**Kick-off: driverless pallet stacker, 1.5 t**

Our customer builds complete warehouse systems and sells them under its own name. It wants a small driverless stacker that fetches pallets from the floor and puts them into low racks, with nobody on board. The trucks take orders from the customer's own software over the site's radio network. They must find their way without rails or floor markers.

**Load.** 1,500 kg with its centre 600 mm from the fork heel, on open-bottomed 1,200 x 1,000 mm pallets entered along the 1,200 mm length. Either side of the middle foot the pallet is open from 80 to 380 mm off its centre line, 100 mm high. The forks must reach 2,300 mm.

**Room.** Existing doors and aisles allow 1,900 mm length over the forks, 1,200 mm width, 2,200 mm travelling height and a 1,600 mm turning radius. The empty truck may weigh 1,200 kg.

**Pace.** 1.5 m/s empty, at least 1 m/s laden, and at least 100 mm/s lifting the full load. Once the brake acts, a laden truck stops within 1 m. Plan for 15 pallets an hour, each with 80 m of driving and one full lift, for 2.5 hours between charges. The truck docks and charges by itself.

**Place.** Dry indoor halls with people on foot. Floors are level where we stack, but may be uneven by 3 mm under the truck. ISO 3691-4 applies.

**Service.** The customer's fitters work on site. They should be able to undo any driven wheel and top up any gear oil without taking the covers off.

**Business.** 200 trucks a year. This is a middle-priced product: cost matters, but downtime costs the customer more. Processes and suppliers are open.

The designer's answer:

**Legs under the load**

The pallet needs forks of about 1,150 mm, which leaves 750 mm of the permitted length for the body. A counterbalanced truck loses at once. Even with its front axle at the fork heel, and its own centre of mass 375 mm behind, it needs 1,500 x 600 / 375 = 2,400 kg just to balance. The limit is 1,200 kg. So two legs run under the forks, with rollers 250 mm beyond the load centre.

The pallet's feet then decide the section. Each fork is an 8 mm channel, 180 mm wide and 76 mm deep, that comes down over a leg 120 mm wide and 62 mm high. This leaves 7 mm at each side and 4 mm above. Lowered, the forks are 92 mm high and lie 130 to 310 mm off centre.

Half the load bends a fork's root with 7.35 kN x 0.6 m = 4.4 kN m. The bare channel would see about 190 MPa. A 15 x 50 mm bar inside each web brings this to about 80 MPa.

A leg carries about 6.6 kN at its roller pivot. Where it leaves the mast, 927 mm away, that makes 6.1 kN m. Two 15 mm bars with a 12 mm roof and sole form a box of 63,600 mm³, so the stress is 96 MPa in S355.

**Two mast stages to pass the door**

The upper carriage roller sits 358 mm above the fork surface. A single mast would therefore stand at least 2,658 mm high, and the door allows 2,200. Three stages would close lower than we need, and would add rails, chains and weight. I choose two: an inner frame with 1,250 mm stroke, and chains that lift the carriage twice as far. The forks reach 2,592 mm.

The carriage rollers are 338 mm apart. The load hangs 675 mm from the chains, so the load alone puts 14.7 kN x 675 / 338 / 2 = 14.7 kN on each loaded roller. Standard 88.4 mm mast rollers run in rolled profiles with an 89 mm track. Welded frames scatter in width, so shims of 0 to 5 mm behind each roller leave 0.5 mm of side play.

**Two cylinders beside the drive**

The frame must be pushed with twice the load and carriage, plus its own weight: (2 x 1,680 + 139) kg x 9.81 = 34 kN, with estimated masses. One central cylinder would need a 63 mm bore at 11 MPa. It would collide with the drive plate and the rear cross plate. Two 47 mm cylinders stand on the legs instead and give 38 kN at 11 MPa, or 43 kN at relief. At 12 L/min they rise 58 mm/s, and the forks 115 mm/s. A check valve holds the load, and a hose-burst valve sits at each port.

**One wheel that drives and steers**

Two rigid driven wheels would drag the load rollers sideways in every turn. One steered wheel with ±90° can turn the truck about the rollers, 1,140 mm away. The farthest bumper corner then sweeps 1,413 mm.

A 1.5 kW motor at 3,000 rpm drives the 230 mm wheel through a spur and a bevel pair, 24:1 in all. That gives 1.5 m/s. Steady torque of 106 N m pushes with 920 N. Rolling the laden truck takes about 2,500 kg x 9.81 x 0.02 = 490 N. The motor stands on a plate that does not turn, so its leads never twist.

Turning the wheel on the spot needs about 5.6 kN x 0.8 x 19 mm = 85 N m, with a quarter of the tyre's width as the lever and 0.8 as the highest friction to expect. The servo gives 1.27 N m x 50 x 5 = 317 N m before losses, and is rated at 250.

**Grip without losing side stability**

Three supports across the front cannot all be rigid on an uneven floor. If the castors were sprung, 3 mm of give over their 610 mm spacing would move the raised forks 13 mm sideways. So the castors are rigid and the drive unit slides on two pillars, 10 mm up and 12 mm down.

Two springs of 42 N/mm, compressed by 53 mm, and the unit's weight press the wheel down with 5.6 kN. The 12 N m brake becomes 2.5 kN at the floor, which needs 4.2 kN of wheel load at a friction of 0.6. At the lower stop 4.5 kN are left, only 7% more than the brake needs at an assumed friction, so the tyre's grip has to be measured on the customer's floor. Peak motor torque may just slip there.

**Seeing and stopping**

The navigation lidar stands above the closed mast, so it looks over it when travelling. Two safety scanners look out between bumper and skirt, 81 to 105 mm over the floor. A rubber safety edge runs round the foot. Stops, scanners, tilt sensor and safety edge reach the safety controller on two channels. A trip opens both contactors and applies the brake; only the tilt sensor's leaves the pump's contactor closed, as the lowering valve is fed through it. Forks first, speed is held to 0.3 m/s. Unless the pallet sensor reports clear forks, it is held to 1.2 m/s, as a laden stop from 1.5 m/s would take 1.13 m. The backrest passes the side plates with 27 mm between, where ISO 13854 asks 25 for a finger.

The two stops on the body would leave the fork end with only the radio hand control. So a housed stop button also stands on each side of the mast, 1,330 mm up and 135 mm ahead of the load. It is wired in series with the body's stop on its side.

Laden at full height, the truck would tip on a side slope of 4.3°. The tilt sensor sits on the electrical panel and is zeroed on a level floor. If it reads over 1° sideways with the forks more than 200 mm up, the truck stops and the pump loses its torque, so the forks can only come down. A floor uneven by 3 mm over the load rollers' 440 mm gives 0.4°, which still allows stacking.

**Made 200 a year**

At this volume plate is laser-cut and welded, and the upper covers are vacuum-formed ABS, so neither needs a press tool. The gearbox housing is sand cast in ductile iron with 3° draft, because its two joined chambers would be slow to mill from solid. Pillar and castor holes are made after welding, so distortion does not tilt the pillars. Motors, bevel pair, slewing ring, rollers, chains, power pack, battery and sensors are bought.

**Current and moving leads**

The battery holds 180 Ah at 24 V. One lift takes 210 A for 22 s, and 80 m of driving 95 A for 67 s. Fifteen of each, with 10 A for the electronics, make 56 Ah an hour. Drive and pump have separate fused rails. Two leads reach the carriage through a cable carrier, and the drive unit's leads have slack for its 22 mm of travel. Charging contacts are on the left of the skirt.

**Building and reaching it**

The welded chassis takes rollers, suspension and castors first. The gearbox comes up from below and the motors go in from above. Cylinders, inner mast, carriage and chains follow, then the electrical panel, power pack, battery and covers. With the forks raised and propped, and the wheel steered square, the wheel's screws and the oil filler lie behind a hatch. To take the wheel out, the truck must be raised.

**Check against the brief**

- Payload: met for static stress by calculation, except at the inner rails' ends, which are still to be calculated, with 80 MPa in the fork root and 96 MPa in the leg against a yield of 355 MPa. The load bends each inner rail with 14.7 kN x 0.675 m / 2 = 5.0 kN m, or 51 MPa at 97,000 mm³; the fork heel welds' fatigue life is to be tested.
- Pallet fit: met, with 8 mm over the forks in the 100 mm opening and at least 50 mm beside them. Pallets 800 mm wide do not fit.
- Fork height: met, 2,592 mm where 2,300 are asked.
- Length, width, travelling height: met, 1,678, 1,072 and 1,989 mm; allowed are 1,900, 1,200 and 2,200.
- Turning radius: met, 1,413 mm of 1,600.
- Mass: 1,000 kg by estimate; to be weighed.
- Speeds: 1.5 m/s empty and 115 mm/s lifting by calculation, and 1.2 m/s laden, a limit that the safety controller holds for the sake of the stop; to be tested.
- Laden stop: 2.5 kN on 2,500 kg gives 1 m/s², so 0.72 m from 1.2 m/s; to be tested.
- Running time: 3.2 hours by calculation, before steering; to be tested.
- Pallets an hour: 15 leave 240 s for each. Driving and lifting take 89 s; whether lowering, slow approach and handling fit into the rest is to be timed.
- Self-charging, orders by radio and finding its way: provided for; to be tested.
- Uneven floor: the drive wheel keeps its grip if the friction is 0.6, as 4 mm of its travel each way is kept for this. A rigid castor may leave the floor, so the truck's steadiness is to be tested.
- Service access: met, with only the hatch taken off.
- ISO 3691-4: to be assessed. A fixed stop on each side of the mast is within reach from beside the load. From behind a load none can be reached, and there is only the radio hand control. This stays open: the assessment must settle whether the fork end needs a fixed stop of its own.
- Cost: not costed.
- Downtime: not shown; the lives of tyres, rollers and chains have to be worked out.

The weakest point is stability. Laden at full height, the truck tips sideways at an estimated 4.3°, so it may stack on level floors only. Elsewhere the tilt sensor has to keep the forks low, and no truck may be delivered until a test has shown that it does. At the top stop the centres of the carriage's upper rollers are only 31 mm inside their tracks, so the stress in the rails' ends must be calculated before release.

design.py (build123d, millimetres) builds the pieces and their assembly, and ends with product, the parts list, where each made piece names the folder of its shop programs. Its other words: bodies: what moves as one, the first standing still; joins: how the copies of a body hold; joints: a tree, each at 0 in the pose drawn; stops: copies that meet at the end of a range; couples: gears, screws, belts and cables; rolls: how it runs on the floor; springs: their two ends; cables: drawn only; order: each copy with the way it comes from, and how far; show: about six seconds of the product at work; along: threaded on before the wire is fixed; carries: the load of its use; yearly: how many are made in a year; spec: the ratings, loads, sizes and flows of such a product; drives: what moves each axis; tools: tool points with their payload; unit: two parts of one bought reducer or screw. Part 1 of 5:

FILE: design.py
"""Driverless pallet stacker, 1.5 t, with a two-stage mast. The body faces -y, the forks point to +y."""
from functools import cache
from math import acos, atan, copysign, cos, degrees, hypot, pi, radians, sin, tan

from build123d import *


# ---------------------------------------------------------------- lift
STROKE = 1250  # the forks rise twice as far
LIFT = 800  # how far the inner mast stands out
MAST_UP, FORKS_UP = Pos(0, 0, LIFT), Pos(0, 0, 2 * LIFT)  # mast and carriage are drawn lowered, and placed by these
SIDES = (-1, 1)

# ---------------------------------------------------------------- outer mast and chassis
SIDE_X, SIDE_T = 392, 8  # inner face and thickness of the side plates
SIDE_OUT = SIDE_X + SIDE_T
SIDE_NOSE, SIDE_FRONT, SIDE_TOP, FRAME_LOW = 100, 175, 1808, 30
RAIL_FRONT, TRACK = 228, 89  # track: the width in which a roller runs
OUTER_WALL, OUTER_FLANGE, OUTER_TOP = 18, 42, 1735
GREASE_D, GREASE_AT = 20, (29, 1537)  # from the rail's back, height
TRACK_Y, RAIL_BACK = RAIL_FRONT + OUTER_WALL + TRACK / 2, RAIL_FRONT + 2 * OUTER_WALL + TRACK
BEAM_H, BEAM_W, BEAM_WALL, BEAM_R = 80, 50, 5, 8
BEAM_FRONT = RAIL_FRONT - BEAM_W
MID_BEAM_Z, HEAD_BEAM_Z = 1385, 1720  # undersides
BEAM_SLOT, BEAM_SLOT_X, BEAM_SLOT_Z = (170, 12), 285, 1752
DUCT_D, DUCTS = 24, [(x, 198) for x in (-40, 0, 40)]  # cable ways through both beams
ANCHOR_T = 12
LEG_X, LEG_W, LEG_BAR, LEG_LOW, LEG_TOP, LEG_END = 220, 120, 15, 18, 80, 1405
LEG_IN, LEG_GAP = LEG_X - LEG_W / 2, LEG_W - 2 * LEG_BAR
LEG_ROOF_T, LEG_SOLE_T, LEG_WINDOW, LEG_TIP_LOW = 12, 12, 1165, 40
STAY_T, STAY_TOP = 25, 200
GUSSET_FRONT, GUSSET_BACK, BULKHEAD_T, SHELF_T = 120, 335, 15, 15
GUSSET_TOOLING, TOOLING_D = (150, 300), 6.6  # a hole that holds the leg bar for edge breaking
BULKHEAD_Y = RAIL_FRONT - BULKHEAD_T
CASTOR_X, CASTOR_Y, CASTOR_H, CASTOR_D, CASTOR_W, CASTOR_TRAIL, CASTOR_HOLES = 305, 110, 152, 100, 50, 28, (80, 60)
CASTOR_PLATE_T, SHELF_TOP = 6, CASTOR_H + SHELF_T
HAND_HOLE, HAND_HOLE_Z, HATCH_T = (180, 220), 180, 2
RING_Z, RING_T, RING_IN = 51, 8, 24
VENT = [(165, 786), (207, 775), (207, 1022), (165, 1009)]

# ---------------------------------------------------------------- load rollers
BOGIE_Y, BOGIE_Z, BOGIE_T, BOGIE_ROCK = 1280, 44, 8, 5
LOAD_D, LOAD_W, LOAD_PITCH, AXLE_D, AXLE_END_D = 80, 70, 106, 20, 18

# ---------------------------------------------------------------- inner mast, lowered
INNER_X, INNER_WEB, INNER_WALL, INNER_FLANGE, INNER_LOW, INNER_TOP = 315, 12, 15, 31, 34, 1737
INNER_FRONT, INNER_BACK = TRACK_Y - TRACK / 2 - INNER_WALL, TRACK_Y + TRACK / 2 + INNER_WALL
HEAD_T, TIE_Z, TIE_H, TIE_T = 12, 84, 56, 25
HEAD_BAR_T, HEAD_BAR_H, HEAD_BAR_HALF = 25, 34, INNER_X - INNER_FLANGE
KNEE_H, KNEE_RUN, KNEE_TOE, KNEE_BEVELS = 110, 46, 24, (8, 14)  # weld bevels: front and back
ROLLER_D, ROLLER_W, ROLLER_BORE, ROLLER_SEAT = 88.4, 24, 40, 18  # 15 kN on a roller presses its track with 780 MPa; mast steel bears 990
PAD_D, PAD_T, PAD_PLAY, PAD_SINK = 50, 8, 0.5, 2.2  # side pads; they stand 2 out of their rollers
ROLLER_SHIMS = 2.5  # a pack of 0 to 5 in steps of 0.25, picked for each roller from the welded frames' widths
ROLLER_STACK = ROLLER_SHIMS + ROLLER_SEAT + PAD_T + PAD_PLAY  # from a stub's shoulder to the web that its pad runs on
TOP_ROLLER_Z, LOW_ROLLER_Z, STUB_HOLES, STUB_BOSS, STUB_NECK, LOW_STUB_D = 1682, 74, 46, 19, 50, 60
STUB_REACH = SIDE_X - OUTER_WALL - INNER_X - INNER_WEB / 2 - ROLLER_STACK
PULLEY_Z, PULLEY_D, PULLEY_TREAD, PULLEY_W, PIN_D, BUSH_D, BUSH_LONG = 1645, 110, 94, 36, 25, 28, 40
CHAIN_H = 16  # leaf chain BL534
CHAIN_R = (PULLEY_TREAD + CHAIN_H) / 2
YOKE_GAP, CHEEK_T, YOKE_LONG, FOOT_T = 41, 10, 70, 15
CARRIER_X, CARRIER_D, CARRIER_R, GUIDE_SECTION, GUIDE_LOW, GUIDE_GAP = -150, 20, 47, (50, 25, 4), 1080, 9  # gap: to the beams that the guide passes
STOP_X, STOP_BLOCK, STOP_BOLT, STOP_GAP = 305, (30, 40), 16, 6  # the carriage's top stops; gap: what is left at full lift
STOP_Z = INNER_TOP - STOP_BLOCK[1] - STOP_GAP - STROKE - STOP_BOLT / 2

# ---------------------------------------------------------------- lift cylinders, lowered
CYLINDER_X, CYLINDER_Y = 216, 300
ROD_D, BARREL_D, BARREL_BORE, ROD_TOP = 40, 55, 47, 1573
LEAD_ANGLE, COLLAR_THROAT, BARREL_MOUTH, ROD_TIP = 15, 47.5, 47.9, 37.5  # lead-ins for the seals
BASE_H, BASE_SPIGOT, PORT_Z, PORT_FACE, PORT_FLAT, OIL_WAY = 60, 8, 40, 25, 24, 9
ROOT_D, ROOT_GAP, GROOVE_H, BARREL_PORT_D = 48, 2, 6, 62  # the foot weld's groove, and the hole that its bead goes through
COLLAR_D, COLLAR_Z, COLLAR_H, COLLAR_SOCKET, GLAND_BORE, GLAND_THREAD = 66, 1496, 60, 10, 52, 56
GLAND_Z, GLAND_H = 1515, 53
PISTON_Z = LEG_TOP + BASE_H + BASE_SPIGOT
PISTON_H, PISTON_NECK = GLAND_Z - STROKE - PISTON_Z, 10
ROD_LOW = PISTON_Z + PISTON_H + PISTON_NECK

# ---------------------------------------------------------------- carriage, lowered
# The forks, 620 across, go between the feet of a 1200 x 1000 pallet (ISO 6780) with an open bottom; they are too wide for one of 800.
FORK_TOP, FORK_H, FORK_W, FORK_LONG, FORK_T, FORK_R = 92, 76, 180, 1150, 8, 18
FORK_NOSE, FORK_RAMP, FORK_SET_IN, FORK_PLAY, FORK_BAR, FORK_WINDOW = 130, 120, 37, 0.3, (15, 50), (80, 170)
NOSE_T, NOSE_GAP, NOSE_TIP = 20, 60, 84
FACE_Y, FACE_T, FACE_HALF, FACE_TOP = 405, 20, 396, 550
HEEL_W, HEEL_T, HEEL_TOP, HEEL_BEVEL = 250, 25, 230, 10
FACE_BACK, HEEL_Y = FACE_Y - FACE_T, FACE_Y + HEEL_T
ARM_X, ARM_T, ARM_FRONT, ARM_TOP, ARM_HOLE, CARRIAGE_ROLLERS = 258, 20, 260, 617, 35, (112, 450)
RIB_Z, RIB_T, RIB_FRONT = 235, 15, 340
POST_T, POST_W, POST_LOW, BACKREST_TOP, POST_BOLTS = 10, 40, 270, 1010, (312, 476)
POST_Y = RAIL_BACK + 27  # a finger needs 25 beside the side plate, ISO 13854
TOP_BAR, TOP_BAR_Z = (25, 50, 4, 6), BACKREST_TOP - 29
SLAT_PITCH, SLATS, SLIT, SLIT_X, SLIT_Z = 27, 13, (220, 2), (-240, 0, 240), 612
CARRIAGE_TOOLING = [(s * (ARM_X + ARM_T / 2), HEEL_TOP - 30) for s in SIDES]  # holes that hold the plate for edge breaking; arms and heel plates cover them
FORK_TOOLING = (0, -HEEL_T)  # likewise; heel and carriage plate cover it
HEEL_TOOLING = [(s * 90, 170) for s in SIDES]  # holes that hold the heel plate while its weld bevel is milled

# ---------------------------------------------------------------- steer-drive unit, about the steering axis
STEER_Y, WHEEL_D, WHEEL_W, WHEEL_PCD = 140, 230, 75, 76
AXLE_Z = WHEEL_D / 2
UNIT = Pos(0, STEER_Y, 0)
AXLE = UNIT * Pos(0, 0, AXLE_Z) * Rot(0, 90, 0)  # pieces on the wheel's axle have their z along x
SPUR_M, SPUR_TEETH, BEVEL_M, BEVEL_TEETH, BEVEL_FACE, BEVEL_SHIFT = 1.5, (17, 87), 3, (10, 47), 20, 0.4
LAY_X = SPUR_M * sum(SPUR_TEETH) / 2
STEER_M, STEER_TEETH, REDUCER_RATIO = 3, (19, 95), 50
STEER_CENTRES, STEER_ANGLE = STEER_M * sum(STEER_TEETH) / 2, -7 * 360 / STEER_TEETH[1]
SERVO = Rot(0, 0, STEER_ANGLE) * Pos(STEER_CENTRES, 0, 0)
NOSE_X, AXLE_SEAL_X, DRUM_X, DRUM_FACE, DRUM_D, DRUM_BORE, DRUM_PCD = 19, 22, 44, 114, 178, 148, 163
CROWN_X, CROWN_HUB, END_BEARING_X, END_BEARING_W, SHIM_T = 49, 40, 104, 16.25, 1
AXLE_BEARING_X = CROWN_X - 18.25
LAY_LOW, TRAY_LOW, TRAY_FLOOR, TRAY_TOP, SPUR_Z, SPUR_W = 194, 235, 250, 291, 258, 20
DOWEL_D, DOWEL_SLOT = 6, 7
LID_T, DISC_T, SLEW_D, SLEW_BORE, SLEW_H, SLEW_PCD = 15, 25, 240, 115, 28, (139, 217)
DISC_Z = TRAY_TOP + LID_T
SLEW_Z = DISC_Z + DISC_T
DRIVE_Z, DRIVE_T, SLEW_RECESS = 358, 20, 3
DRIVE_TOP = DRIVE_Z + DRIVE_T
INPUT_BEARING_Z, INPUT_TOP, MOTOR_SHAFT, MOTOR_PILOT, REDUCER_PILOT, PINION_Z, PINION_W = 297, 345, 16, 110, 70, 308, 24
INPUT_SEAL_Z, INPUT_NECK, INPUT_NECK_Z = 312, 24, 323
HOME_R, HOME_ANGLE = 130, -138  # beside teeth that never mesh
FILLER_Z, DRAIN_R, BREATHER_Z, BREATHER_ANGLE = 266, 62, 281, 145

# ---------------------------------------------------------------- the drive unit's suspension
# The unit slides on two pillars. With its weight, two springs of 42 N/mm press the wheel down with 5.6 kN, and with 4.5 kN at the lower stop; the brake needs 4.2.
BUMP, DROOP = 10, 12  # travel up and down: 4 for the floor, the rest for the tyre's wear and squash
BED_Z, BED_T, BED_BACK, BED_SLOT, BED_EDGE = 396, 15, 330, 116, 376  # the battery tray
BED_TOP = BED_Z + BED_T
BED_BAY = [(218, -60), (218, 86, 8), (0, 194)]  # round the steering motor
DRIVE_HALF, DRIVE_LOBE, DRIVE_PLAY = 350, (150, 285), 8  # the lobe's half width and back; play: to the frame
DRIVE_TOOLING = [(s * x, y) for s in SIDES for x, y in ((280, 80), (115, 255))]  # holes by which the plate is held for milling
PILLAR_X, PILLAR_Y, PILLAR_SPIGOT, PILLAR_PLAY = CASTOR_X, 165, 20, 0.08  # the chrome takes half of the play
SLEEVE_D, SLEEVE_BORE, SLEEVE_NOSE, SLEEVE_PCD, SPRING_FOOT_PCD, SPRING_FOOT_T = 80, 26, 34, 56, 50, 15
SLEEVE_Z = SHELF_TOP + DROOP + SPRING_FOOT_T
SPRING_REACH, SPRING_ANGLE = 81, 18  # from its pillar, so that each spring stands in line with the wheel
SPRING_WIRE, SPRING_D, SPRING_COILS, SPRING_FREE, SPRING_LONG = 9, 63, 10, 203, 150
SPRING_POST_D, SPRING_CAP_T, SPRING_PORT_D = 40, 10, 72
SPRING_TOP = SLEEVE_Z + SPRING_LONG

# ---------------------------------------------------------------- covers: half width at the back, nose, corner radius, bow angle, back, splay
SPLAY, SHELL = 2.5, 3
SKIRT, SKIRT_T, SKIRT_LOW, SKIRT_TOP, TAB_HALF, TAB_TOP = (449, -30, 145, 6, 290, SPLAY), 5, 105, 385, 232, 428
SKIRT_BEND, SKIRT_PLAY = 12.5, 1.5  # outside radius; room to the frame
SKIRT_BACK = SKIRT[4] + SKIRT_BEND * (1 + sin(radians(SPLAY)))
TAB, SKIRT_LUGS = (30, 40), (140, 300)
BODY = (411.6, -28, 120, 7, 290, SPLAY)
COVER_LOW, FLARE_LOW, FLARE_TOP, COVER_PLAY = 355, 395, 435, 0.2
COVER_EDGE = [(280, 398, 20), (248, 428, 20), (205, 428, 10), (203, 620, 20), (170, 652, 20), (170, 690, 20), (118, 727, 20), (110, 1033, 20), (196, 1072, 20), (196, 1236, 8), (150, 1236, 20), (15, 1152, 20)]
COVER_NOTCH = [(TAB_HALF + 50, COVER_LOW - 15), (TAB_HALF + 2, TAB_TOP + 2, 20)]
RIM, DRUM, CROWN = (415, -50, 140, 8, 290, SPLAY), (376, -4, 160, 9, 290, 4), (296, 22, 95, 5, 330, 6)
RIM_TILT, RIM_Z, LEDGE_Z, TOP_TILT, TOP_Z, DECK_BACK = 30, 1135, 1186, 23, 1308, 174
RIDGE_END = 193  # along the tray
LIP, LIP_STEP, LIP_Z, LIP_ANGLE = [(300, 1119), (212, 1119, 7), (190, 1060, 40)], 6, 1113, 30
DECK_ARM_X, DECK_ARM_W, DECK_PAD, DECK_PAD_V, DECK_ARM_SCREWS = 180, 40, 32, 100, (1298, 1322)
HAND_W, HOLDER_T, HOLDER_DEEP, HOLDER_H, HOLDER_Z = 32, 3, 26, 54, 1325
HAND_STOP_AT = (130, 1316)
POD_LOW, POD_BACK, POD_RISE = 1750, 225, 2.5
POD_FLOOR, BRACKET_T = POD_LOW + 2, 5
POD_PLAN = [(212, 290), (202, 138, 30), (70, 2, 80)]
POD_ROOF = [(260, 1700), (260, 1836), (92, 1943, 120)]
POD_NOTCH = [(153, POD_LOW - 20), (153, 1852, 22), (POD_BACK + 20, 1852)]  # open to the back
POD_SLOT, POD_SHELF, LIDAR_Y, LIDAR_D = (16, 82, 1873), 1939.5, 78, 84
BUMPER, BUMPER_W, BUMPER_H = (508, -98, 120, 9, 292, -7), 44, 46  # it widens toward the corners, and stands over 30 outside the scanners' hoods
HOOD_ANGLE, HOOD_TAB, HOOD_FLARE, HOOD_RUN, HOOD_R, HOOD_LOW, HOOD_H, HOOD_T = 30, 44, 12, 58, 52, SKIRT_LOW, 100, 3
LID_TAB_ANGLE, LID_TAB_H = 66, 12
SCANNER_AT, SCANNER_D, WINDOW_H = (461, 96), 66, 24  # the beams pass between bumper and skirt, and the two fields meet inside the bumper's nose
STRIP_Z, STRIP_H, STRIP_T, STRIP_END = 358, 36, 2.5, 150
SCREEN_HALF, SCREEN_FRONT, SCREEN_LOW, SCREEN_TOP, SCREEN_Z, SCREEN_POST_X = 200, 140, 1420, 1718, 1574, 191
GLASS, GLASS_Z, BEZEL = (268, 154), SCREEN_Z + 5, (322, 196)
SCREEN_POST_T, SCREEN_POST_BACK, SCREEN_SCREWS = 10, 222, (1501, 1652)

# ---------------------------------------------------------------- inside the body
PANEL_Y, PANEL_T, PANEL_HALF, PANEL_LOW, PANEL_TOP, TAB_T = 214, 6, 388, BED_TOP + 5, 1365, 8
PANEL_NOTCH, TEE_X = (80, 700), 140  # the notch's half width and top
BATTERY, BATTERY_AT = (250, 176, 600), (-245, 124)
PACK_AT, TANK, TANK_H = (302, 118), (-86, 74, -76, 92), 290  # the tank's left, right, front and back
BOARD, BOARD_R, BOARD_T, BOARD_HOLES, BOARD_AT, BOARD_GAP = (130, 90), 3, 1.6, (120, 80), (160, 1200), 8
BOARD_ROWS = {-34: ("CAN", "STRIP_L", "SONAR_L", "OIL", "SONAR_R", "STRIP_R", "POWER"), 34: ("LAMP_L", "LAMP_M", "LAMP_R", "HORN", "START")}
BOARD_PLUGS, BOARD_PLUG_H = {name: (15 * (k - 3), v) for v, names in BOARD_ROWS.items() for k, name in enumerate(names)}, 7  # JST XH
SUPPLY_PLUG_H = 11  # JST VH
EAR_T = 4
SONAR_LEAD, TIP_LEAD, LAMP_LEAD = (407, 389), (148, 70), 34
CONTROLLER, CONTACTOR, FUSE = (120, 155, 55), (70, 70, 60), (70, 30, 34)
# name: width, height and depth; x and z on the panel; its sockets from the left
MODULES = {
    "traction controller": (CONTROLLER, (-35, 850), ("minus", "CAN", "torque off", "encoder", "motor", "minus link", "plus")),
    "pump controller": (CONTROLLER, (130, 850), ("minus", "CAN", "torque off", "valve", "plus", "motor minus", "motor plus")),
    "steering drive": ((120, 80, 42), (-35, 1030), ("CAN", "home", "torque off", "motor", "minus", "plus")),
    "drive contactor": (CONTACTOR, (90, 1030), ("out", "branch", "coil", "in")),
    "pump contactor": (CONTACTOR, (190, 1030), ("out", "branch", "coil", "in")),
    "drive fuse": (FUSE, (90, 1090), ("in", "out")),
    "pump fuse": (FUSE, (190, 1090), ("in", "out")),
    "charge fuse": (FUSE, (-285, 1078), ("in", "out")),
    "steering fuse": ((50, 24, 26), (48, 948), ("out", "in")),
    "converter": ((90, 110, 40), (305, 1130), ("board", "router", "safety", "computer", "key", "in")),
    "computer": ((190, 130, 62), (-245, 1170), ("supply", "screen", "battery CAN", "camera", "Ethernet", "board CAN", "drive CAN")),
    "safety controller": ((180, 95, 70), (-21, 1160), ("left scanner", "drive CAN", "traction off", "steering off", "speed", "edge", "brake", "angle", "drive coil", "pump off", "pump coil",
                                                       "CAN", "radio stop", "left stop", "carriage", "right scanner", "reset", "mode", "height", "right stop", "supply", "tilt")),
    "stop receiver": ((90, 45, 30), (-285, 1295), ("safety",)),
    "tilt sensor": ((50, 36, 24), (270, 1225), ("safety",)),
    "router": ((130, 45, 40), (-20, 1280), ("computer", "carriage", "lidar", "camera", "supply")),
}

PITCH = {3: 0.5, 4: 0.7, 5: 0.8, 6: 1, 8: 1.25, 10: 1.5, 12: 1.75, 16: 2, 20: 2.5}
CLEAR = {3: 3.4, 4: 4.5, 5: 5.5, 6: 6.6, 8: 9, 10: 11, 12: 13.5, 16: 17.5}
CUT, KEEP = Mode.SUBTRACT, Mode.INTERSECT
X, Y, Z = Vector(1, 0, 0), Vector(0, 1, 0), Vector(0, 0, 1)


# ================================================================ sketches and features
def shape(points):
    """A face through corners (u, v); a third number rounds the corner, a negative one chamfers it."""
    corners, ends = [Vector(*p[:2]) for p in points], []
    for k, p in enumerate(points):
        here, size = corners[k], p[2] if len(p) > 2 else 0
        a, b = (corners[k - 1] - here).normalized(), (corners[(k + 1) % len(points)] - here).normalized()
        half = radians(a.get_angle(b)) / 2
        run = size / tan(half) if size > 0 else -size
        ends.append((here + a * run, here + (a + b).normalized() * (size / sin(half) - size) if size > 0 else None, here + b * run))
    edges = []
    for (a, mid, b), (after, _, _) in zip(ends, ends[1:] + ends[:1]):
        if (a - b).length > 1e-6:
            edges.append(Edge.make_line(a, b) if mid is None else Edge.make_three_point_arc(a, mid, b))
        if (after - b).length > 1e-6:
            edges.append(Edge.make_line(b, after))
    face = Face(Wire(edges))
    return face if face.normal_at().Z > 0 else -face


def both(points):
    """Corners, and their mirror images."""
    return [*points, *[(-p[0], *p[1:]) for p in points[::-1]]]


def oblong(u0, u1, v0, v1, r=0):
    u0, u1 = sorted((u0, u1))
    return shape([(u0, v0, r), (u1, v0, r), (u1, v1, r), (u0, v1, r)])


def centred(w, h, r=0, u=0, v=0):
    return oblong(u - w / 2, u + w / 2, v - h / 2, v + h / 2, r)


def disc(d, u=0, v=0):
    return Pos(u, v) * Face(Wire.make_circle(d / 2))


def pear(u0, r0, u1, r1):
    """The outline round two circles on the u axis."""
    c = (r0 - r1) / (u1 - u0)
    s = (1 - c * c) ** 0.5
    a, b, p, q = (u0 + r0 * c, r0 * s), (u0 + r0 * c, -r0 * s), (u1 + r1 * c, -r1 * s), (u1 + r1 * c, r1 * s)
    return Face(Wire([Edge.make_three_point_arc(a, (u0 - r0, 0), b), Edge.make_line(b, p), Edge.make_three_point_arc(p, (u1 + r1, 0), q), Edge.make_line(q, a)]))


def track(start, heading, moves, offset=0):
    """Edges along moves, each a length or (radius, angle to the left), shifted to the left by offset."""
    way = X.rotate(Axis.Z, heading)
    at, edges = Vector(*start) + way.rotate(Axis.Z, 90) * offset, []
    for move in moves:
        if isinstance(move, tuple):
            radius, angle = move
            centre = at + way.rotate(Axis.Z, 90) * (copysign(radius, angle) - offset)
            mid, end = (centre + (at - centre).rotate(Axis.Z, a) for a in (angle / 2, angle))
            edges.append(Edge.make_three_point_arc(at, mid, end))
            way = way.rotate(Axis.Z, angle)
        else:
            end = at + way * move
            edges.append(Edge.make_line(at, end))
        at = end
    return edges


def band(start, heading, moves, t, offset=0):
    """The section of a bent sheet that lies to the left of its track."""
    a, b = track(start, heading, moves, offset), track(start, heading, moves, offset + t)
    return Face(Wire([*a, Edge.make_line(a[-1] @ 1, b[-1] @ 1), *b, Edge.make_line(b[0] @ 0, a[0] @ 0)]))


def course(half, nose, corner, bow, back, splay, flat=10):
    """The track round the body's front: side, corner, bowed face, corner, side."""
    a, b = radians(splay), radians(bow)
    across = half - corner * (cos(a) - sin(b)) - flat * cos(b)
    along = back - nose - corner * (cos(b) - sin(a)) - flat * sin(b)
    det = sin(a) * (1 - cos(b)) - cos(a) * sin(b)
    side, radius = (across * (1 - cos(b)) - along * sin(b)) / det, (along * sin(a) - across * cos(a)) / det
    turn = (corner, 90 - bow - splay)
    return (-half, back), splay - 90, [side, turn, flat, (radius, 2 * bow), flat, turn, side]


def plan(sizes, inset=0):
    edges = track(*course(*sizes), inset)
    return Face(Wire([*edges, Edge.make_line(edges[-1] @ 1, edges[0] @ 0)]))


def slope(z, angle):
    """A plane that rises toward the mast."""
    return Plane((0, 0, z), X, Z.rotate(Axis.X, angle))


def along_x(face, a, b, mode=Mode.ADD):
    """Extrudes a (y, z) sketch from x = a to b."""
    return extrude(Plane.YZ.offset(min(a, b)) * face, abs(b - a), dir=X, mode=mode)


def along_y(face, a, b, mode=Mode.ADD):
    """Extrudes an (x, z) sketch from y = a to b."""
    return extrude(Plane.XZ.offset(-min(a, b)) * face, abs(b - a), dir=Y, mode=mode)


def along_z(face, a, b, mode=Mode.ADD):
    return extrude(Plane.XY.offset(min(a, b)) * face, abs(b - a), dir=Z, mode=mode)


def spun(points, mode=Mode.ADD, at=Location()):
    """Revolves corners (diameter, z) about z."""
    return revolve(at * (Plane.XZ * shape([(d / 2, *rest) for d, *rest in points])), Axis.Z.located(at), mode=mode)


def sleeve(bore, d, z0, z1, edge=0):
    return spun([(bore, z0, -edge * bool(bore)), (d, z0, -edge), (d, z1, -edge), (bore, z1, -edge * bool(bore))])


def facing(way, points):
    """Places for screws, with their heads toward way."""
    return [Plane(Vector(*p), z_dir=way).location for p in points]


def moved(by, places):
    return [by * at for at in places]


def deeper(places, by):
    return [at * Pos(0, 0, -by) for at in places]


def grid(w, h, u=0, v=0):
    return [(u + i * w / 2, v + j * h / 2) for i in SIDES for j in SIDES]


def polar(d, angles, u=0):
    return [(u + d / 2 * cos(radians(a)), d / 2 * sin(radians(a))) for a in angles]


def ring_of(d, count, first=0):
    return polar(d, [first + 360 * k / count for k in range(count)])


def down(z, points):
    return facing(Z, [(u, v, z) for u, v in points])


def up(z, points):
    return facing(-Z, [(u, v, z) for u, v in points])


def frontal(y, points, way=-1):
    return facing(Y * way, [(u, y, v) for u, v in points])


def sideways(x, points, way=None):
    return facing(X * (way or copysign(1, x)), [(x, u, v) for u, v in points])


def cut_with(places, points):
    cutter = Solid.revolve(Plane.XZ * shape([(d / 2, z) for d, z in points]), 360, Axis.Z)
    add([at * cutter for at in places], mode=CUT)


def holes(places, d, depth):
    cut_with(places, [(0, 0.6), (d, 0.6), (d, -depth), (0, -depth)])


def drilled(places, d, depth):
    """Blind holes that end in the drill's point."""
    cut_with(places, [(0, 0.6), (d, 0.6), (d, -depth), (0, -depth - 0.3 * d)])


def sunk(places, m, depth):
    """Clearance holes for ISO 10642 screws."""
    head = round(2.24 * m + 0.05, 1)
    cut_with(places, [(0, 0.1), (head + 0.2, 0.1), (CLEAR[m], (CLEAR[m] - head) / 2), (CLEAR[m], -depth), (0, -depth)])


def tapped(places, m, depth, pitch=None):
    """Blind threads, with the tap drill three pitches deeper."""
    pitch = pitch or PITCH[m]
    core, end = round(m - pitch + 0.001, 1), depth + 3 * pitch
    cut_with(places, [(0, 0.6), (m, 0.6), (m, -depth), (core, -depth), (core, -end), (0, -end - 0.3 * core)])


def edges_in(part, plane):
    return [e for e in part.edges() if all(abs(plane.to_local_coords(e @ k).Z) < 1e-3 for k in (0, 0.5, 1))]


def flank(m, teeth, shift=0, backlash=0.0):
    """(radius, half angle) along an involute tooth of 20 degrees, from root to tip."""
    pitch, pressure = m * teeth / 2, radians(20)
    base, root, tip = pitch * cos(pressure), pitch - (1.25 - shift) * m, pitch + (1 + shift) * m
    half = (pi * m / 2 + 2 * shift * m * tan(pressure) - backlash) / (2 * pitch) + tan(pressure) - pressure
    start = max(base, root)
    radii = [root] * (root < base) + [start + (tip - start) * k for k in (0, 0.1, 0.25, 0.45, 0.7, 1)]
    return [(r, half - tan(a := acos(min(base / r, 1))) + a) for r in radii]


def gear(m, teeth, backlash):
    """A spur gear's outline, with a tooth on +x."""
    side, edges = flank(m, teeth, 0, backlash), []
    for k in range(teeth):
        rise, fall, after = ([Vector(r, 0).rotate(Axis.Z, 360 * n / teeth + way * degrees(a)) for r, a in side] for n, way in ((k, -1), (k, 1), (k + 1, -1)))
        for points in (rise, fall):
            edges += [Edge.make_line(*points[:2])] * (len(points) > 6) + [Edge.make_spline(points[-6:])]
        edges += [Edge.make_line(rise[-1], fall[-1]), Edge.make_line(fall[0], after[0])]
    face = Face(Wire(edges))
    return face if face.normal_at().Z > 0 else -face


def bevel_teeth(teeth, mate, shift, apex, way):
    """Straight bevel teeth round z, one on +x. They narrow toward apex, and their heels lie toward way."""
    cone, reach = atan(teeth / mate), BEVEL_M * hypot(teeth, mate) / 2
    back, tip = reach * tan(cone), Vector(0, 0, apex)
    side = flank(BEVEL_M, teeth / cos(cone), shift, 0.2)
    side = [(side[0][0] - 1.5, side[0][1]), *side[-6:]]
    heel = [Vector(r * cos(a) * cos(cone), s * r * sin(a), way * (reach * cos(cone) - (r * cos(a) - back) * sin(cone))) for s, order in ((1, 1), (-1, -1)) for r, a in side[::order]]
    tooth = Solid.make_loft([Wire.make_polygon([tip + p * f for p in heel]) for f in (1, 1 - BEVEL_FACE / reach)], ruled=True)
    return [Rot(0, 0, 360 * k / teeth) * tooth for k in range(teeth)]


# ================================================================ where the screws sit
def on_side(sizes, side, y, z, inset=0):
    """A place on a cover's splayed side: z out of it, y upright."""
    x = sizes[0] - (sizes[4] - y) * tan(radians(sizes[5])) - inset / cos(radians(sizes[5]))
    out = Vector(side * cos(radians(sizes[5])), -sin(radians(sizes[5])))
    return Plane((side * x, y, z), Z.cross(out), out).location


def on_corner(sizes, side, angle, z):
    """A place on a cover's corner, angle from straight ahead."""
    out = Vector(side * sin(radians(angle)), -cos(radians(angle)))
    centre = track(*course(*sizes))[1 if side < 0 else 5].arc_center
    return Plane(centre + out * sizes[2] + Z * z, Z.cross(out), out).location


def on_panel(x, z):
    return Plane((x, PANEL_Y, z), X, -Y).location


def ears(w, h):
    """Screw places of a small unit that stands on z = 0 with an ear at each end."""
    return down(EAR_T, grid(w + 14, h - 16) if h > 75 else [(s * (w / 2 + 7), 0) for s in SIDES])


FOOT_INSET = -SHELL - COVER_PLAY  # the cover's foot wraps the skirt
HOOD_ROWS = (HOOD_LOW + 10, HOOD_LOW + HOOD_H - 10)
HOOD_BACK_Y = 166
LID_TABS = [on_corner(SKIRT, s, LID_TAB_ANGLE, HOOD_LOW + HOOD_H + HOOD_T + LID_TAB_H) for s in SIDES]
STRIP_SCREWS = [on_corner(SKIRT, s, 8, SKIRT_TOP - 8) * Pos(0, 0, STRIP_T - FOOT_INSET) for s in SIDES]
TRAY = slope(TOP_Z, TOP_TILT)
TRAY_FLOOR_H, CROWN_H, BUTTON_HOLE, GASKET_T = 3, 15, 22.5, 1
BUTTONS = {"Key switch": (-92, 118), "Reset button": (-60, 88), "Start button": (100, 90), "Mode switch": (84, 134)}
BUTTON_AT = {name: TRAY.location * Pos(u, v, TRAY_FLOOR_H) for name, (u, v) in BUTTONS.items()}
STOP_BUTTON_Z = 1284
STOP_AT = on_corner(DRUM, -1, 58, STOP_BUTTON_Z)
RIGHT_STOP_AT = sideways(SIDE_OUT, [(196, STOP_BUTTON_Z)])[0]  # behind the hand control
LAMP_AT = [Plane((s * SIDE_OUT, 196, 1706), Z.cross(X * s), X * s).location for s in SIDES] + [Plane((-258, BEAM_FRONT, 1738), X, -Y).location]
SONAR_AT = [Plane((s * SIDE_OUT, 324, 378), Z, X * s).location for s in SIDES]
MAST_STOP_Z, MAST_PORT_Y = 1330, 202  # the port lies between the panel and the side plate's front edge
MAST_STOP_AT = [Plane((s * SIDE_OUT, 295, MAST_STOP_Z), Z, X * s).location for s in SIDES]  # 100 stay free between housing and load
MAST_STOP_PORTS = [sideways(s * SIDE_OUT, [(MAST_PORT_Y, MAST_STOP_Z)])[0] for s in SIDES]
CHARGER_AT = on_side(SKIRT, -1, 180, 276)
SKIRT_PLUGS = {name: on_side(SKIRT, s, y, z, SKIRT_T) * Rot(0, 180, 0) for name, s, y, z in (("skirt connector", -1, 186, 360), ("scanner coupler", 1, 170, 372))}
ENCODER_AT = Plane((110, RAIL_FRONT, MID_BEAM_Z + BEAM_H / 2), X, Y).location
TEE_AT, HORN_AT = (Plane((x, PANEL_Y + PANEL_T, z), X, Y).location for x, z in ((TEE_X, 520), (0, 1235)))
JUNCTION_AT, PALLET_CAMERA_AT = Plane((100, FACE_BACK, 485), X, -Y).location, Plane((0, FACE_BACK - EAR_T, 62), X, Y).location
PALLET_SENSOR_AT = Plane((80, FACE_BACK - EAR_T, 122), X, Y).location
TIP_Y = HEEL_Y + FORK_LONG - 45
TIP_AT = [Plane((s * LEG_X, TIP_Y, FORK_TOP - FORK_T), X, -Z).location for s in SIDES]
BOARD_ON = on_panel(*BOARD_AT) * Pos(0, 0, BOARD_GAP)
UNDER_CAMERA_AT, UNDER_CAMERA_W = Pos(0, 62, 1712), 130
SMALL = {"sonar": (30, 36, 38), "mast stop": (68, 68, 50), "encoder": (60, 56, 62), "tee": (60, 30, 28), "junction": (140, 64, 34), "pallet camera": (100, 42, 26), "tip sensor": (22, 34, 14), "pallet sensor": (22, 34, 22), "horn": (70, 70, 30),
         "skirt connector": (90, 50, 26), "scanner coupler": (50, 16, 22)}
IN_WINDOWS = {"pallet camera": PALLET_CAMERA_AT, "pallet sensor": PALLET_SENSOR_AT}
JUNCTION_PLUGS, JUNCTION_PLUG_H = [22 * k - 55 for k in range(6)], 14  # M12

STUB_SCREWS = down(0, grid(STUB_HOLES, STUB_HOLES))
SHELF_HOLES = grid(*CASTOR_HOLES, CASTOR_X, CASTOR_Y)
PILLARS = [Pos(s * PILLAR_X, PILLAR_Y, 0) * Rot(0, 0, 90 + s * (90 + SPRING_ANGLE)) for s in SIDES]  # their x points to the spring
SPRINGS = [at * Pos(SPRING_REACH, 0, 0) for at in PILLARS]
SLEEVE_HOLES, SPRING_FOOT_HOLES = ring_of(SLEEVE_PCD, 4, 45), ring_of(SPRING_FOOT_PCD, 4, 45)
SLEEVE_SCREWS = [screw for at in PILLARS for screw in moved(at, down(DRIVE_TOP, SLEEVE_HOLES))]
SLEW_INNER, SLEW_OUTER = (ring_of(d, 8, 22.5) for d in SLEW_PCD)
MOTOR_HOLES, REDUCER_HOLES = ring_of(175, 4, 45), grid(72, 72)
LID_HOLES = polar(154, (-110, -60, 60, 110), LAY_X - 4) + polar(92, (110, 180, 250))
LID_DOWELS, RETAINER_HOLES = polar(154, (-86, 86), LAY_X - 4), polar(70, (90, 270))
HOME_AT = polar(2 * HOME_R, [HOME_ANGLE])[0]
DRUM_HOLES, WHEEL_HOLES = ring_of(DRUM_PCD, 8, 22.5), ring_of(WHEEL_PCD, 5)
BATTERY_FEET, BATTERY_LUG = [(x, -BATTERY[1] / 2 - 13) for x in (-20, 90)], [(x, BATTERY[2] + 24) for x in (-80, 80)]
PACK_FEET, PACK_LUG = [(x, TANK[2] - 12) for x in (-60, -8)], [(TANK[0] - 11, z) for z in (180, 260)]
PANEL_SCREWS = frontal(PANEL_Y, [(s * 371, z) for s in SIDES for z in (1050, 1335, 442)])
CABLE_PORTS, PORT_D = frontal(PANEL_Y, [(TEE_X, 620), (-85, 1335), (110, 1335)]), 36
LAMP_PORTS, LAMP_PORT_D, LEAD_PORT_D = [at * Pos(0, LAMP_LEAD) for at in LAMP_AT], 16, 10
SKIRT_SCREWS = frontal(SKIRT_BACK + TAB_T, [(s * (SIDE_OUT + TAB[0] / 2), z) for s in SIDES for z in SKIRT_LUGS], 1)
TRAY_SCREWS = moved(TRAY.location, down(TRAY_FLOOR_H, [(s * DECK_ARM_X, DECK_PAD_V) for s in SIDES]))
ARM_SCREWS = frontal(PANEL_Y - EAR_T, [(s * DECK_ARM_X, z) for s in SIDES for z in DECK_ARM_SCREWS])
HAND_X = SIDE_X + SIDE_T / 2
HOLDER_SCREWS = frontal(SIDE_FRONT - HOLDER_T, [(HAND_X, HOLDER_Z + s * 15) for s in SIDES])
STOP_BOLTS = frontal(FACE_Y, [(s * STOP_X, STOP_Z) for s in SIDES], 1)
CHARGER_PORT, CHARGER_PORT_D = Pos(20, 0), 30
DUCT_PORTS = [at for z in (MID_BEAM_Z, HEAD_BEAM_Z) for at in up(z, DUCTS) + down(z + BEAM_H, DUCTS)]
POD_PORT, POD_PORT_D = Pos(0, 120, POD_FLOOR + BRACKET_T), 14
HATCH_SCREWS = frontal(GUSSET_BACK - 10 + HATCH_T, grid(HAND_HOLE[0] + 16, HAND_HOLE[1] + 16, 0, HAND_HOLE_Z), 1)
FASCIA_SCREWS = frontal(SIDE_FRONT, [(s * x, 1403) for s in SIDES for x in (240, 360)])
SCREEN_SPOTS = [(s * SCREEN_POST_X, z) for s in SIDES for z in SCREEN_SCREWS]
BEZEL_SPOTS = grid(304, 150, 0, SCREEN_Z)
POD_BRACKET_SCREWS = frontal(BEAM_FRONT - BRACKET_T, [(s * x, 1780) for s in SIDES for x in (85, 165)])
POD_SCREWS = moved(Pos(0, 0, POD_ROOF[-1][1]) * Rot(POD_RISE, 0, 0), down(0, grid(56, 26, 0, 135)))
LIDAR_SPOTS, SLOT_CAMERA_SPOTS = [(s * 24, LIDAR_Y) for s in SIDES], [(0, POD_SLOT[2] + s * 22) for s in SIDES]
YOKE_SPOTS = [(s * 40, 62) for s in SIDES]
LAMP_HOLES, CHARGER_HOLES, SCANNER_HOLES = down(EAR_T, [(s * 17, 0) for s in SIDES]), grid(140, 92), [(10, s * 16) for s in SIDES]
SLAT_SPOTS = [(x, z) for z in (FACE_TOP - 20, TOP_BAR_Z - 6) for x in (-340, -130, -50, 50, 130, 340)]


def cover_screws(side):
    """The cover's foot on the skirt; its top and the deck on the side plate."""
    return on_side(SKIRT, side, 250, 368, FOOT_INSET), on_side(BODY, side, 180, 1170), on_side(RIM, side, 158, 1251)


def hood_screws(side):
    return [at * Pos(0, 0, HOOD_T) for z in HOOD_ROWS for at in (on_corner(SKIRT, side, HOOD_ANGLE, z), on_side(SKIRT, side, HOOD_BACK_Y, z))]


def raised(places, z):
    return deeper(places, -z)


def stub_seat(side, top):
    """Top stubs stand on the outer rail and point in, low ones on the inner rail and point out."""
    x, z = (SIDE_X - OUTER_WALL, TOP_ROLLER_Z) if top else (INNER_X + INNER_WEB / 2, LOW_ROLLER_Z)
    return Plane((side * x, TRACK_Y, z), Y, X * (-side if top else side)).location


def stub_screws(side):
    return moved(stub_seat(side, True) * Pos(0, 0, -OUTER_WALL - SIDE_T) * Rot(180, 0, 0), STUB_SCREWS)


def small_screws(name, places):
    return [screw for at in places for screw in moved(at, ears(*SMALL[name][:2]))]


CARRIAGE_SCREWS = small_screws("junction", [JUNCTION_AT]) + [screw for name, at in IN_WINDOWS.items() for screw in small_screws(name, [at * Pos(0, 0, EAR_T) * Rot(180, 0, 0)])]
MODULE_AT = {name: on_panel(*spot) for name, (_, spot, _) in MODULES.items()}
MODULE_SCREWS = [screw for name, at in MODULE_AT.items() for screw in moved(at, ears(*MODULES[name][0][:2]))]
PANEL_BACK_SCREWS = small_screws("tee", [TEE_AT]) + small_screws("horn", [HORN_AT])
SKIRT_PLUG_SCREWS = [screw for name, at in SKIRT_PLUGS.items() for screw in small_screws(name, [at])]
BATTERY_ON, PACK_ON = Pos(*BATTERY_AT, BED_TOP), Pos(*PACK_AT, BED_TOP)
LUG_SCREWS = moved(BATTERY_ON, frontal(PANEL_Y - EAR_T - BATTERY_AT[1], BATTERY_LUG)) + moved(PACK_ON, frontal(TANK[3], PACK_LUG))
FEET_SCREWS = moved(BATTERY_ON, down(5, BATTERY_FEET)) + moved(PACK_ON, down(5, PACK_FEET))
BOARD_SCREWS = moved(BOARD_ON, down(BOARD_T, grid(*BOARD_HOLES)))


# ================================================================ chassis and outer mast: one weldment
def side_plate(side):
    with BuildPart() as part:
        outline = [(SIDE_NOSE, FRAME_LOW), (RAIL_BACK, FRAME_LOW), (RAIL_BACK, SIDE_TOP - 50, 30), (RAIL_BACK - 38, SIDE_TOP, 30), (SIDE_FRONT, SIDE_TOP, 6), (SIDE_FRONT, 1272), (146, 1262), (SIDE_NOSE, 1150)]
        along_x(shape(outline), side * SIDE_X, side * SIDE_OUT)
        along_x(Pos(287, 1772) * Rot(0, 0, -40) * centred(54, 26, 13), side * SIDE_X, side * SIDE_OUT, CUT)  # crane eye
        along_x(shape([(*p, 8) for p in VENT]), side * SIDE_X, side * SIDE_OUT, CUT)
        sunk(stub_screws(side), 10, SIDE_T)
        holes(cover_screws(side)[1:], 6, 20)
        holes(deeper(moved(LAMP_AT[side > 0], LAMP_HOLES), EAR_T), 5, SIDE_T)
        holes([LAMP_PORTS[side > 0], MAST_STOP_PORTS[side > 0]], LAMP_PORT_D, SIDE_T)  # leads of lamp and mast stop
        holes(deeper(small_screws("sonar", [SONAR_AT[side > 0]]), EAR_T), 4, SIDE_T)
        holes(deeper(small_screws("mast stop", [MAST_STOP_AT[side > 0]]), EAR_T), 4, SIDE_T)
        if side > 0:
            tapped(deeper(HOLDER_SCREWS, HOLDER_T), 4, 11)
            holes([RIGHT_STOP_AT], BUTTON_HOLE, SIDE_T)
    return part.part


def side_plate_tooling(side):
    """Its own holes, by which a side plate is screwed down for edge breaking."""
    return [at.position for at in (stub_screws(side)[0], cover_screws(side)[1], small_screws("sonar", [SONAR_AT[side > 0]])[0])]


def make_left_side_plate():
    return side_plate(-1)


def make_right_side_plate():
    return side_plate(1)


def channel(wide, flange, wall):
    """A channel with its back on the u axis, open toward +v."""
    return shape(both([(wide / 2, 0), (wide / 2, flange), (wide / 2 - wall, flange), (wide / 2 - wall, wall)]))


@cache
def make_outer_rail():
    with BuildPart() as part:
        along_z(channel(TRACK + 2 * OUTER_WALL, OUTER_FLANGE, OUTER_WALL), FRAME_LOW, OUTER_TOP)
        holes(frontal(0, grid(STUB_HOLES, STUB_HOLES, 0, TOP_ROLLER_Z)), CLEAR[10], OUTER_WALL)
        holes(sideways(TRACK / 2 + OUTER_WALL, [GREASE_AT]), GREASE_D, OUTER_WALL)
    return part.part


def beam(z):
    along_x(oblong(BEAM_FRONT, RAIL_FRONT, z, z + BEAM_H, BEAM_R), -SIDE_X, SIDE_X)
    along_x(oblong(BEAM_FRONT + BEAM_WALL, RAIL_FRONT - BEAM_WALL, z + BEAM_WALL, z + BEAM_H - BEAM_WALL, BEAM_R - BEAM_WALL), -SIDE_X, SIDE_X, CUT)
    holes(down(z + BEAM_H, DUCTS), DUCT_D, BEAM_H)


def make_mid_beam():
    with BuildPart() as part:
        beam(MID_BEAM_Z)
        holes(deeper(FASCIA_SCREWS, 3), 5, BEAM_WALL)
        holes(deeper(small_screws("encoder", [ENCODER_AT]), EAR_T), 4, BEAM_WALL)
    return part.part


def make_head_beam():
    with BuildPart() as part:
        beam(HEAD_BEAM_Z)
        holes(deeper(POD_BRACKET_SCREWS, BRACKET_T) + deeper(moved(LAMP_AT[2], LAMP_HOLES), EAR_T), 5, BEAM_WALL)
        holes(LAMP_PORTS[2:], LEAD_PORT_D, BEAM_WALL)
        for side in SIDES:
            along_y(centred(*BEAM_SLOT, BEAM_SLOT[1] / 2, side * BEAM_SLOT_X, BEAM_SLOT_Z), BEAM_FRONT, BEAM_FRONT + BEAM_WALL, CUT)
    return part.part


@cache
def make_anchor_plate():
    """Holds a chain's fixed end, and steadies a cylinder in a grommet"""
    with BuildPart() as part:
        along_z(oblong(-38, 38, BEAM_FRONT + BEAM_R, CYLINDER_Y + 37, 6), -ANCHOR_T, 0)
        holes(down(0, [(0, CYLINDER_Y - CHAIN_R)]), CLEAR[16], ANCHOR_T)
        holes(down(0, [(0, CYLINDER_Y)]), BARREL_PORT_D, ANCHOR_T)
    return part.part


def make_carrier_bracket():
    """Reaches round the guide to the cable carrier's fixed end"""
    y = CYLINDER_Y - CARRIER_R
    with BuildPart() as part:
        along_z(shape([(60, BEAM_FRONT + BEAM_R), (60, y + 55, 8), (-18, y + 55, 8), (-18, y - 7, 3), (-11, y - 7), (-11, y + 11, 10), (11, y + 11, 10), (11, y - 7), (18, y - 7, 3), (18, y + 22, 3), (32, y + 22, 3), (32, BEAM_FRONT + BEAM_R)]), -6, 0)
    return part.part


@cache
def make_screen_post():
    with BuildPart() as part:
        along_x(oblong(SCREEN_FRONT + 2, SCREEN_POST_BACK, MID_BEAM_Z + BEAM_H, HEAD_BEAM_Z), -SCREEN_POST_T / 2, SCREEN_POST_T / 2)
        tapped(frontal(SCREEN_FRONT + 2, [(0, z) for z in SCREEN_SCREWS]) + frontal(SCREEN_POST_BACK, [(0, z) for z in SCREEN_SCREWS], 1), 5, 12)
    return part.part


LEG_NOSE = [(LEG_END - 55, LEG_LOW, 40), (LEG_END, LEG_TIP_LOW), (LEG_END, LEG_TOP)]
BOGIE_PIVOT = sideways(LEG_BAR, [(BOGIE_Y, BOGIE_Z)])


@cache
def make_inner_leg_bar():
    """Rises at its root into the gusset that takes the leg's moment; the drive plate moves over its step"""
    step = DRIVE_Z - DROOP - 4
    with BuildPart() as part:
        along_x(shape([(GUSSET_FRONT, LEG_LOW), *LEG_NOSE, (GUSSET_BACK, LEG_TOP, 18), (GUSSET_BACK, BED_Z, 4), (BULKHEAD_Y, BED_Z), (BULKHEAD_Y, step, 8), (GUSSET_FRONT, step, 10)]), 0, LEG_BAR)
        holes(BOGIE_PIVOT, AXLE_D, LEG_BAR)
        holes(sideways(LEG_BAR, [GUSSET_TOOLING]), TOOLING_D, LEG_BAR)
    return part.part

@cache
def make_outer_leg_bar():
    with BuildPart() as part:
        along_x(shape([(RAIL_FRONT, LEG_LOW), *LEG_NOSE, (RAIL_FRONT, LEG_TOP)]), 0, LEG_BAR)
        holes(BOGIE_PIVOT, AXLE_D, LEG_BAR)
        holes(up(LEG_LOW, [(LEG_BAR / 2, BOGIE_Y)]), 6, BOGIE_Z - LEG_LOW)  # set screw
    return part.part


@cache
def make_leg_roof():
    with BuildPart() as part:
        along_z(oblong(-LEG_GAP / 2, LEG_GAP / 2, RAIL_FRONT, LEG_WINDOW), -LEG_ROOF_T / 2, LEG_ROOF_T / 2)
        holes(down(LEG_ROOF_T / 2, [(CYLINDER_X - LEG_X, CYLINDER_Y)]), CLEAR[10], LEG_ROOF_T)
    return part.part


@cache
def make_leg_sole():
    with BuildPart() as part:
        along_z(oblong(-LEG_GAP / 2, LEG_GAP / 2, RAIL_FRONT, LEG_WINDOW), -LEG_SOLE_T / 2, LEG_SOLE_T / 2)
        holes(down(LEG_SOLE_T / 2, [(CYLINDER_X - LEG_X, CYLINDER_Y)]), 26, LEG_SOLE_T)  # for the cylinder's screw
    return part.part


@cache
def make_leg_stay():
    """Ties the leg to the back of the outer rail, under the inner mast's tie"""
    root, post = LEG_IN + LEG_W, SIDE_X - OUTER_FLANGE + 2
    with BuildPart() as part:
        along_y(shape([(root, LEG_LOW), (SIDE_X, LEG_LOW), (SIDE_X, STAY_TOP, 10), (post, STAY_TOP, 10), (post, LEG_TOP, 12), (root, LEG_TOP)]), -STAY_T / 2, STAY_T / 2)
    return part.part


@cache
def make_leg_tip():
    with BuildPart() as part:
        along_y(oblong(-LEG_GAP / 2, LEG_GAP / 2, LEG_TIP_LOW, LEG_TOP), LEG_END - LEG_ROOF_T, LEG_END)
    return part.part


BULKHEAD_W = SIDE_X - LEG_IN - LEG_BAR
BULKHEAD_TOOLING = frontal(BULKHEAD_Y, [(s * (BULKHEAD_W - OUTER_FLANGE) / 2, 50) for s in SIDES])


@cache
def make_bulkhead():
    with BuildPart() as part:
        along_y(oblong(-BULKHEAD_W / 2, BULKHEAD_W / 2, LEG_LOW, BED_Z), BULKHEAD_Y, RAIL_FRONT)
        holes(BULKHEAD_TOOLING, TOOLING_D, BULKHEAD_T)  # they hold it for edge breaking; leg and rail cover them
    return part.part


def make_cross_plate():
    with BuildPart() as part:
        along_y(oblong(-LEG_IN, LEG_IN, FRAME_LOW, BED_Z), GUSSET_BACK - 20, GUSSET_BACK - 10)
        along_y(centred(*HAND_HOLE, 30, 0, HAND_HOLE_Z), GUSSET_BACK - 20, GUSSET_BACK - 10, CUT)
        holes(deeper(HATCH_SCREWS, HATCH_T), 5, 10)
    return part.part


def make_hatch():
    """With the wheel steered square, its screws and the oil filler lie behind this"""
    with BuildPart() as part:
        along_y(centred(HAND_HOLE[0] + 36, HAND_HOLE[1] + 36, 8, 0, HAND_HOLE_Z), GUSSET_BACK - 10, GUSSET_BACK - 10 + HATCH_T)
        holes(HATCH_SCREWS, CLEAR[5], HATCH_T)
    return part.part


@cache
def make_shelf():
    """A castor hangs under it; a pillar and a spring post stand on it. Its holes are made after welding, in one jig with the battery tray's"""
    root = LEG_IN + LEG_BAR
    with BuildPart() as part:
        along_z(shape([(root, BULKHEAD_Y), (root, GUSSET_FRONT), (root + 20, GUSSET_FRONT - 14), (root + 20, -60), (SIDE_X, -60), (SIDE_X, BULKHEAD_Y)]), -SHELF_T / 2, SHELF_T / 2)
        along_z(plan(SKIRT, SKIRT_T + SKIRT_PLAY), -SHELF_T, SHELF_T, KEEP)
        holes(down(SHELF_T / 2, SHELF_HOLES), 10, SHELF_T)
        holes(raised(PILLARS[1:], SHELF_T / 2), PILLAR_SPIGOT, SHELF_T)
        holes(raised(SPRINGS[1:], SHELF_T / 2), CLEAR[12], SHELF_T)
    return part.part


def make_battery_tray():
    """Bridges the drive unit, holds the pillars' tops, and carries battery and power pack"""
    root = LEG_IN + LEG_BAR + 6
    with BuildPart() as part:
        along_z(shape(both([(BED_EDGE, -60), (BED_EDGE, SIDE_NOSE, 6), (SIDE_X, SIDE_NOSE + 6), (SIDE_X, RAIL_FRONT), (root, RAIL_FRONT, 20), (root, BED_BACK, 6)])), BED_Z, BED_TOP)
        along_z(plan((*BODY[:4], GUSSET_BACK, 0), 14), BED_Z, BED_TOP, KEEP)
        along_z(UNIT * oblong(-BED_SLOT, BED_SLOT, -200, BED_SLOT, 80) + UNIT * oblong(-BED_SLOT, BED_SLOT, -220, 0), BED_Z, BED_TOP, CUT)  # traction motor and slewing ring's screws
        along_z(shape([(0, -60), *BED_BAY]), BED_Z, BED_TOP, CUT)
        holes(raised(PILLARS, BED_TOP), PIN_D, BED_T)
        holes(raised(SPRINGS, BED_TOP), SPRING_PORT_D, BED_T)
        holes(raised(SLEEVE_SCREWS, BED_TOP - DRIVE_TOP), 18, BED_T)
        holes(deeper(FEET_SCREWS, 5), 8, BED_T)
    return part.part


RING_TOOLING = down(RING_Z + RING_T, [(0, BUMPER[1] + RING_IN + 10), *[tuple(on_side(BUMPER, s, 200, 0, RING_IN + 10).position)[:2] for s in SIDES]])


def make_foot_ring():
    """Carries the safety edge round the foot."""
    with BuildPart() as part:
        along_z(plan(BUMPER, RING_IN), RING_Z, RING_Z + RING_T)
        along_z(shape(both([(SIDE_OUT, 320), (SIDE_OUT, 8, 60), (120, -8, 200)])), RING_Z, RING_Z + RING_T, CUT)
        holes(RING_TOOLING, TOOLING_D, RING_T)  # they hold it for edge breaking; the safety edge covers them
    return part.part


def skirt_section():
    """Round the body's front, with a flange back to each side plate."""
    (x, _), heading, moves = course(*SKIRT)
    bend = (SKIRT_BEND, 90 + SPLAY)
    reach = -x - SIDE_OUT - SKIRT_PLAY - bend[0] * cos(radians(SPLAY))
    return (-SIDE_OUT - SKIRT_PLAY, SKIRT_BACK), 180, [reach, bend, *moves, bend, reach], SKIRT_T


def make_skirt():
    """Nothing behind it is ever set, and wheel and oil are reached through the hatch. For a repair it comes off after deck and cover:
    two plugs and four screws, and hoods, scanners and charging block stay on it. No lead of the frame goes through it."""
    with BuildPart() as part:
        along_z(band(*skirt_section()), SKIRT_LOW, TAB_TOP)
        for side in SIDES:
            shoulder = [(TAB_HALF - 20, TAB_TOP + 5), (TAB_HALF - 20, TAB_TOP), (TAB_HALF, TAB_TOP, 18), (TAB_HALF + 23, SKIRT_TOP), (TAB_HALF + 50, SKIRT_TOP), (TAB_HALF + 50, TAB_TOP + 5)]
            extrude(Plane.XZ.offset(18) * shape([(side * u, *rest) for u, *rest in shoulder]), 30, dir=Y.rotate(Axis.Z, side * 5), both=True, mode=CUT)
            along_z(oblong(side * (TAB_HALF + 40), side * 470, -60, 320), SKIRT_TOP, TAB_TOP + 5, CUT)
            jambs = [on_corner(SKIRT, side, 63, 0), on_side(SKIRT, side, SCANNER_AT[1] + 34, 0)]
            along_z(shape([tuple((jambs[k] * Pos(0, 0, out)).position)[:2] for k, out in ((0, 15), (0, -15), (1, -15), (1, 15))]), 0, HOOD_LOW + HOOD_H + 2, CUT)  # scanner recess
            holes(deeper(hood_screws(side), HOOD_T) + deeper(cover_screws(side)[:1], -FOOT_INSET), 5, SKIRT_T + 1)
        holes(LID_TABS + deeper(STRIP_SCREWS, STRIP_T - FOOT_INSET), 5, SKIRT_T + 1)
        holes(deeper(SKIRT_SCREWS, TAB_T), 6, SKIRT_T)
        holes(moved(CHARGER_AT, down(0, CHARGER_HOLES)), 5, SKIRT_T + 2)
        holes([CHARGER_AT * CHARGER_PORT], CHARGER_PORT_D, SKIRT_T + 1)
        holes(deeper(SKIRT_PLUG_SCREWS, EAR_T), 4, SKIRT_T + 1)
    return part.part


def tab(hole):
    with BuildPart() as part:
        along_y(centred(*TAB, 3), 0, TAB_T)
        holes(frontal(0, [(0, 0)]), hole, TAB_T)
    return part.part


@cache
def make_panel_tab():
    return tab(6)


@cache
def make_skirt_lug():
    """Behind the skirt's flange"""
    return tab(CLEAR[6])


@cache
def make_vent_plate():
    with BuildPart() as part:
        along_x(oblong(VENT[0][0] - 12, VENT[1][0] + 5, VENT[1][1] - 14, VENT[2][1] + 14, 4), -1.5, 1.5)
        for k in range(8):
            along_x(centred(24, 8, 4, 186, 804 + 27 * k), -2, 2, CUT)
    return part.part


# ================================================================ load rollers and castors
@cache
def make_bogie_plate():
    """Its tail meets the leg's roof or sole, and so ends the rocking."""
    z, end, tail = LOAD_D / 2 - BOGIE_Z, LOAD_PITCH / 2 + 20, LEG_WINDOW - BOGIE_Y - 12
    swing = -tail * sin(radians(BOGIE_ROCK))
    high, low = (round((level - BOGIE_Z + s * swing) / cos(radians(BOGIE_ROCK)), 1) for level, s in ((LEG_TOP - LEG_ROOF_T, -1), (LEG_LOW + LEG_SOLE_T, 1)))
    with BuildPart() as part:
        along_x(shape([(tail, low), (-end - 20, low, 10), (-end, z - 20, 20), (end, z - 20, 18), (end, z + 24, 18), (-end, z + 24, 20), (-end - 20, high, 10), (tail, high)]), -BOGIE_T / 2, BOGIE_T / 2)
        holes(sideways(BOGIE_T / 2, [(0, 0)]), AXLE_D, BOGIE_T)
        holes(sideways(BOGIE_T / 2, [(s * LOAD_PITCH / 2, z) for s in SIDES]), AXLE_END_D, BOGIE_T)
    return part.part


@cache
def make_bogie_pin():
    groove, d = (LEG_W - LEG_BAR) / 2, AXLE_D - 0.06
    with BuildPart() as part:
        spun([(0, -LEG_W / 2), (d, -LEG_W / 2, -1), (d, groove - 3.5), (d - 3, groove - 3.5), (d - 3, groove + 3.5), (d, groove + 3.5), (d, LEG_W / 2, -1), (0, LEG_W / 2)])
    return part.part
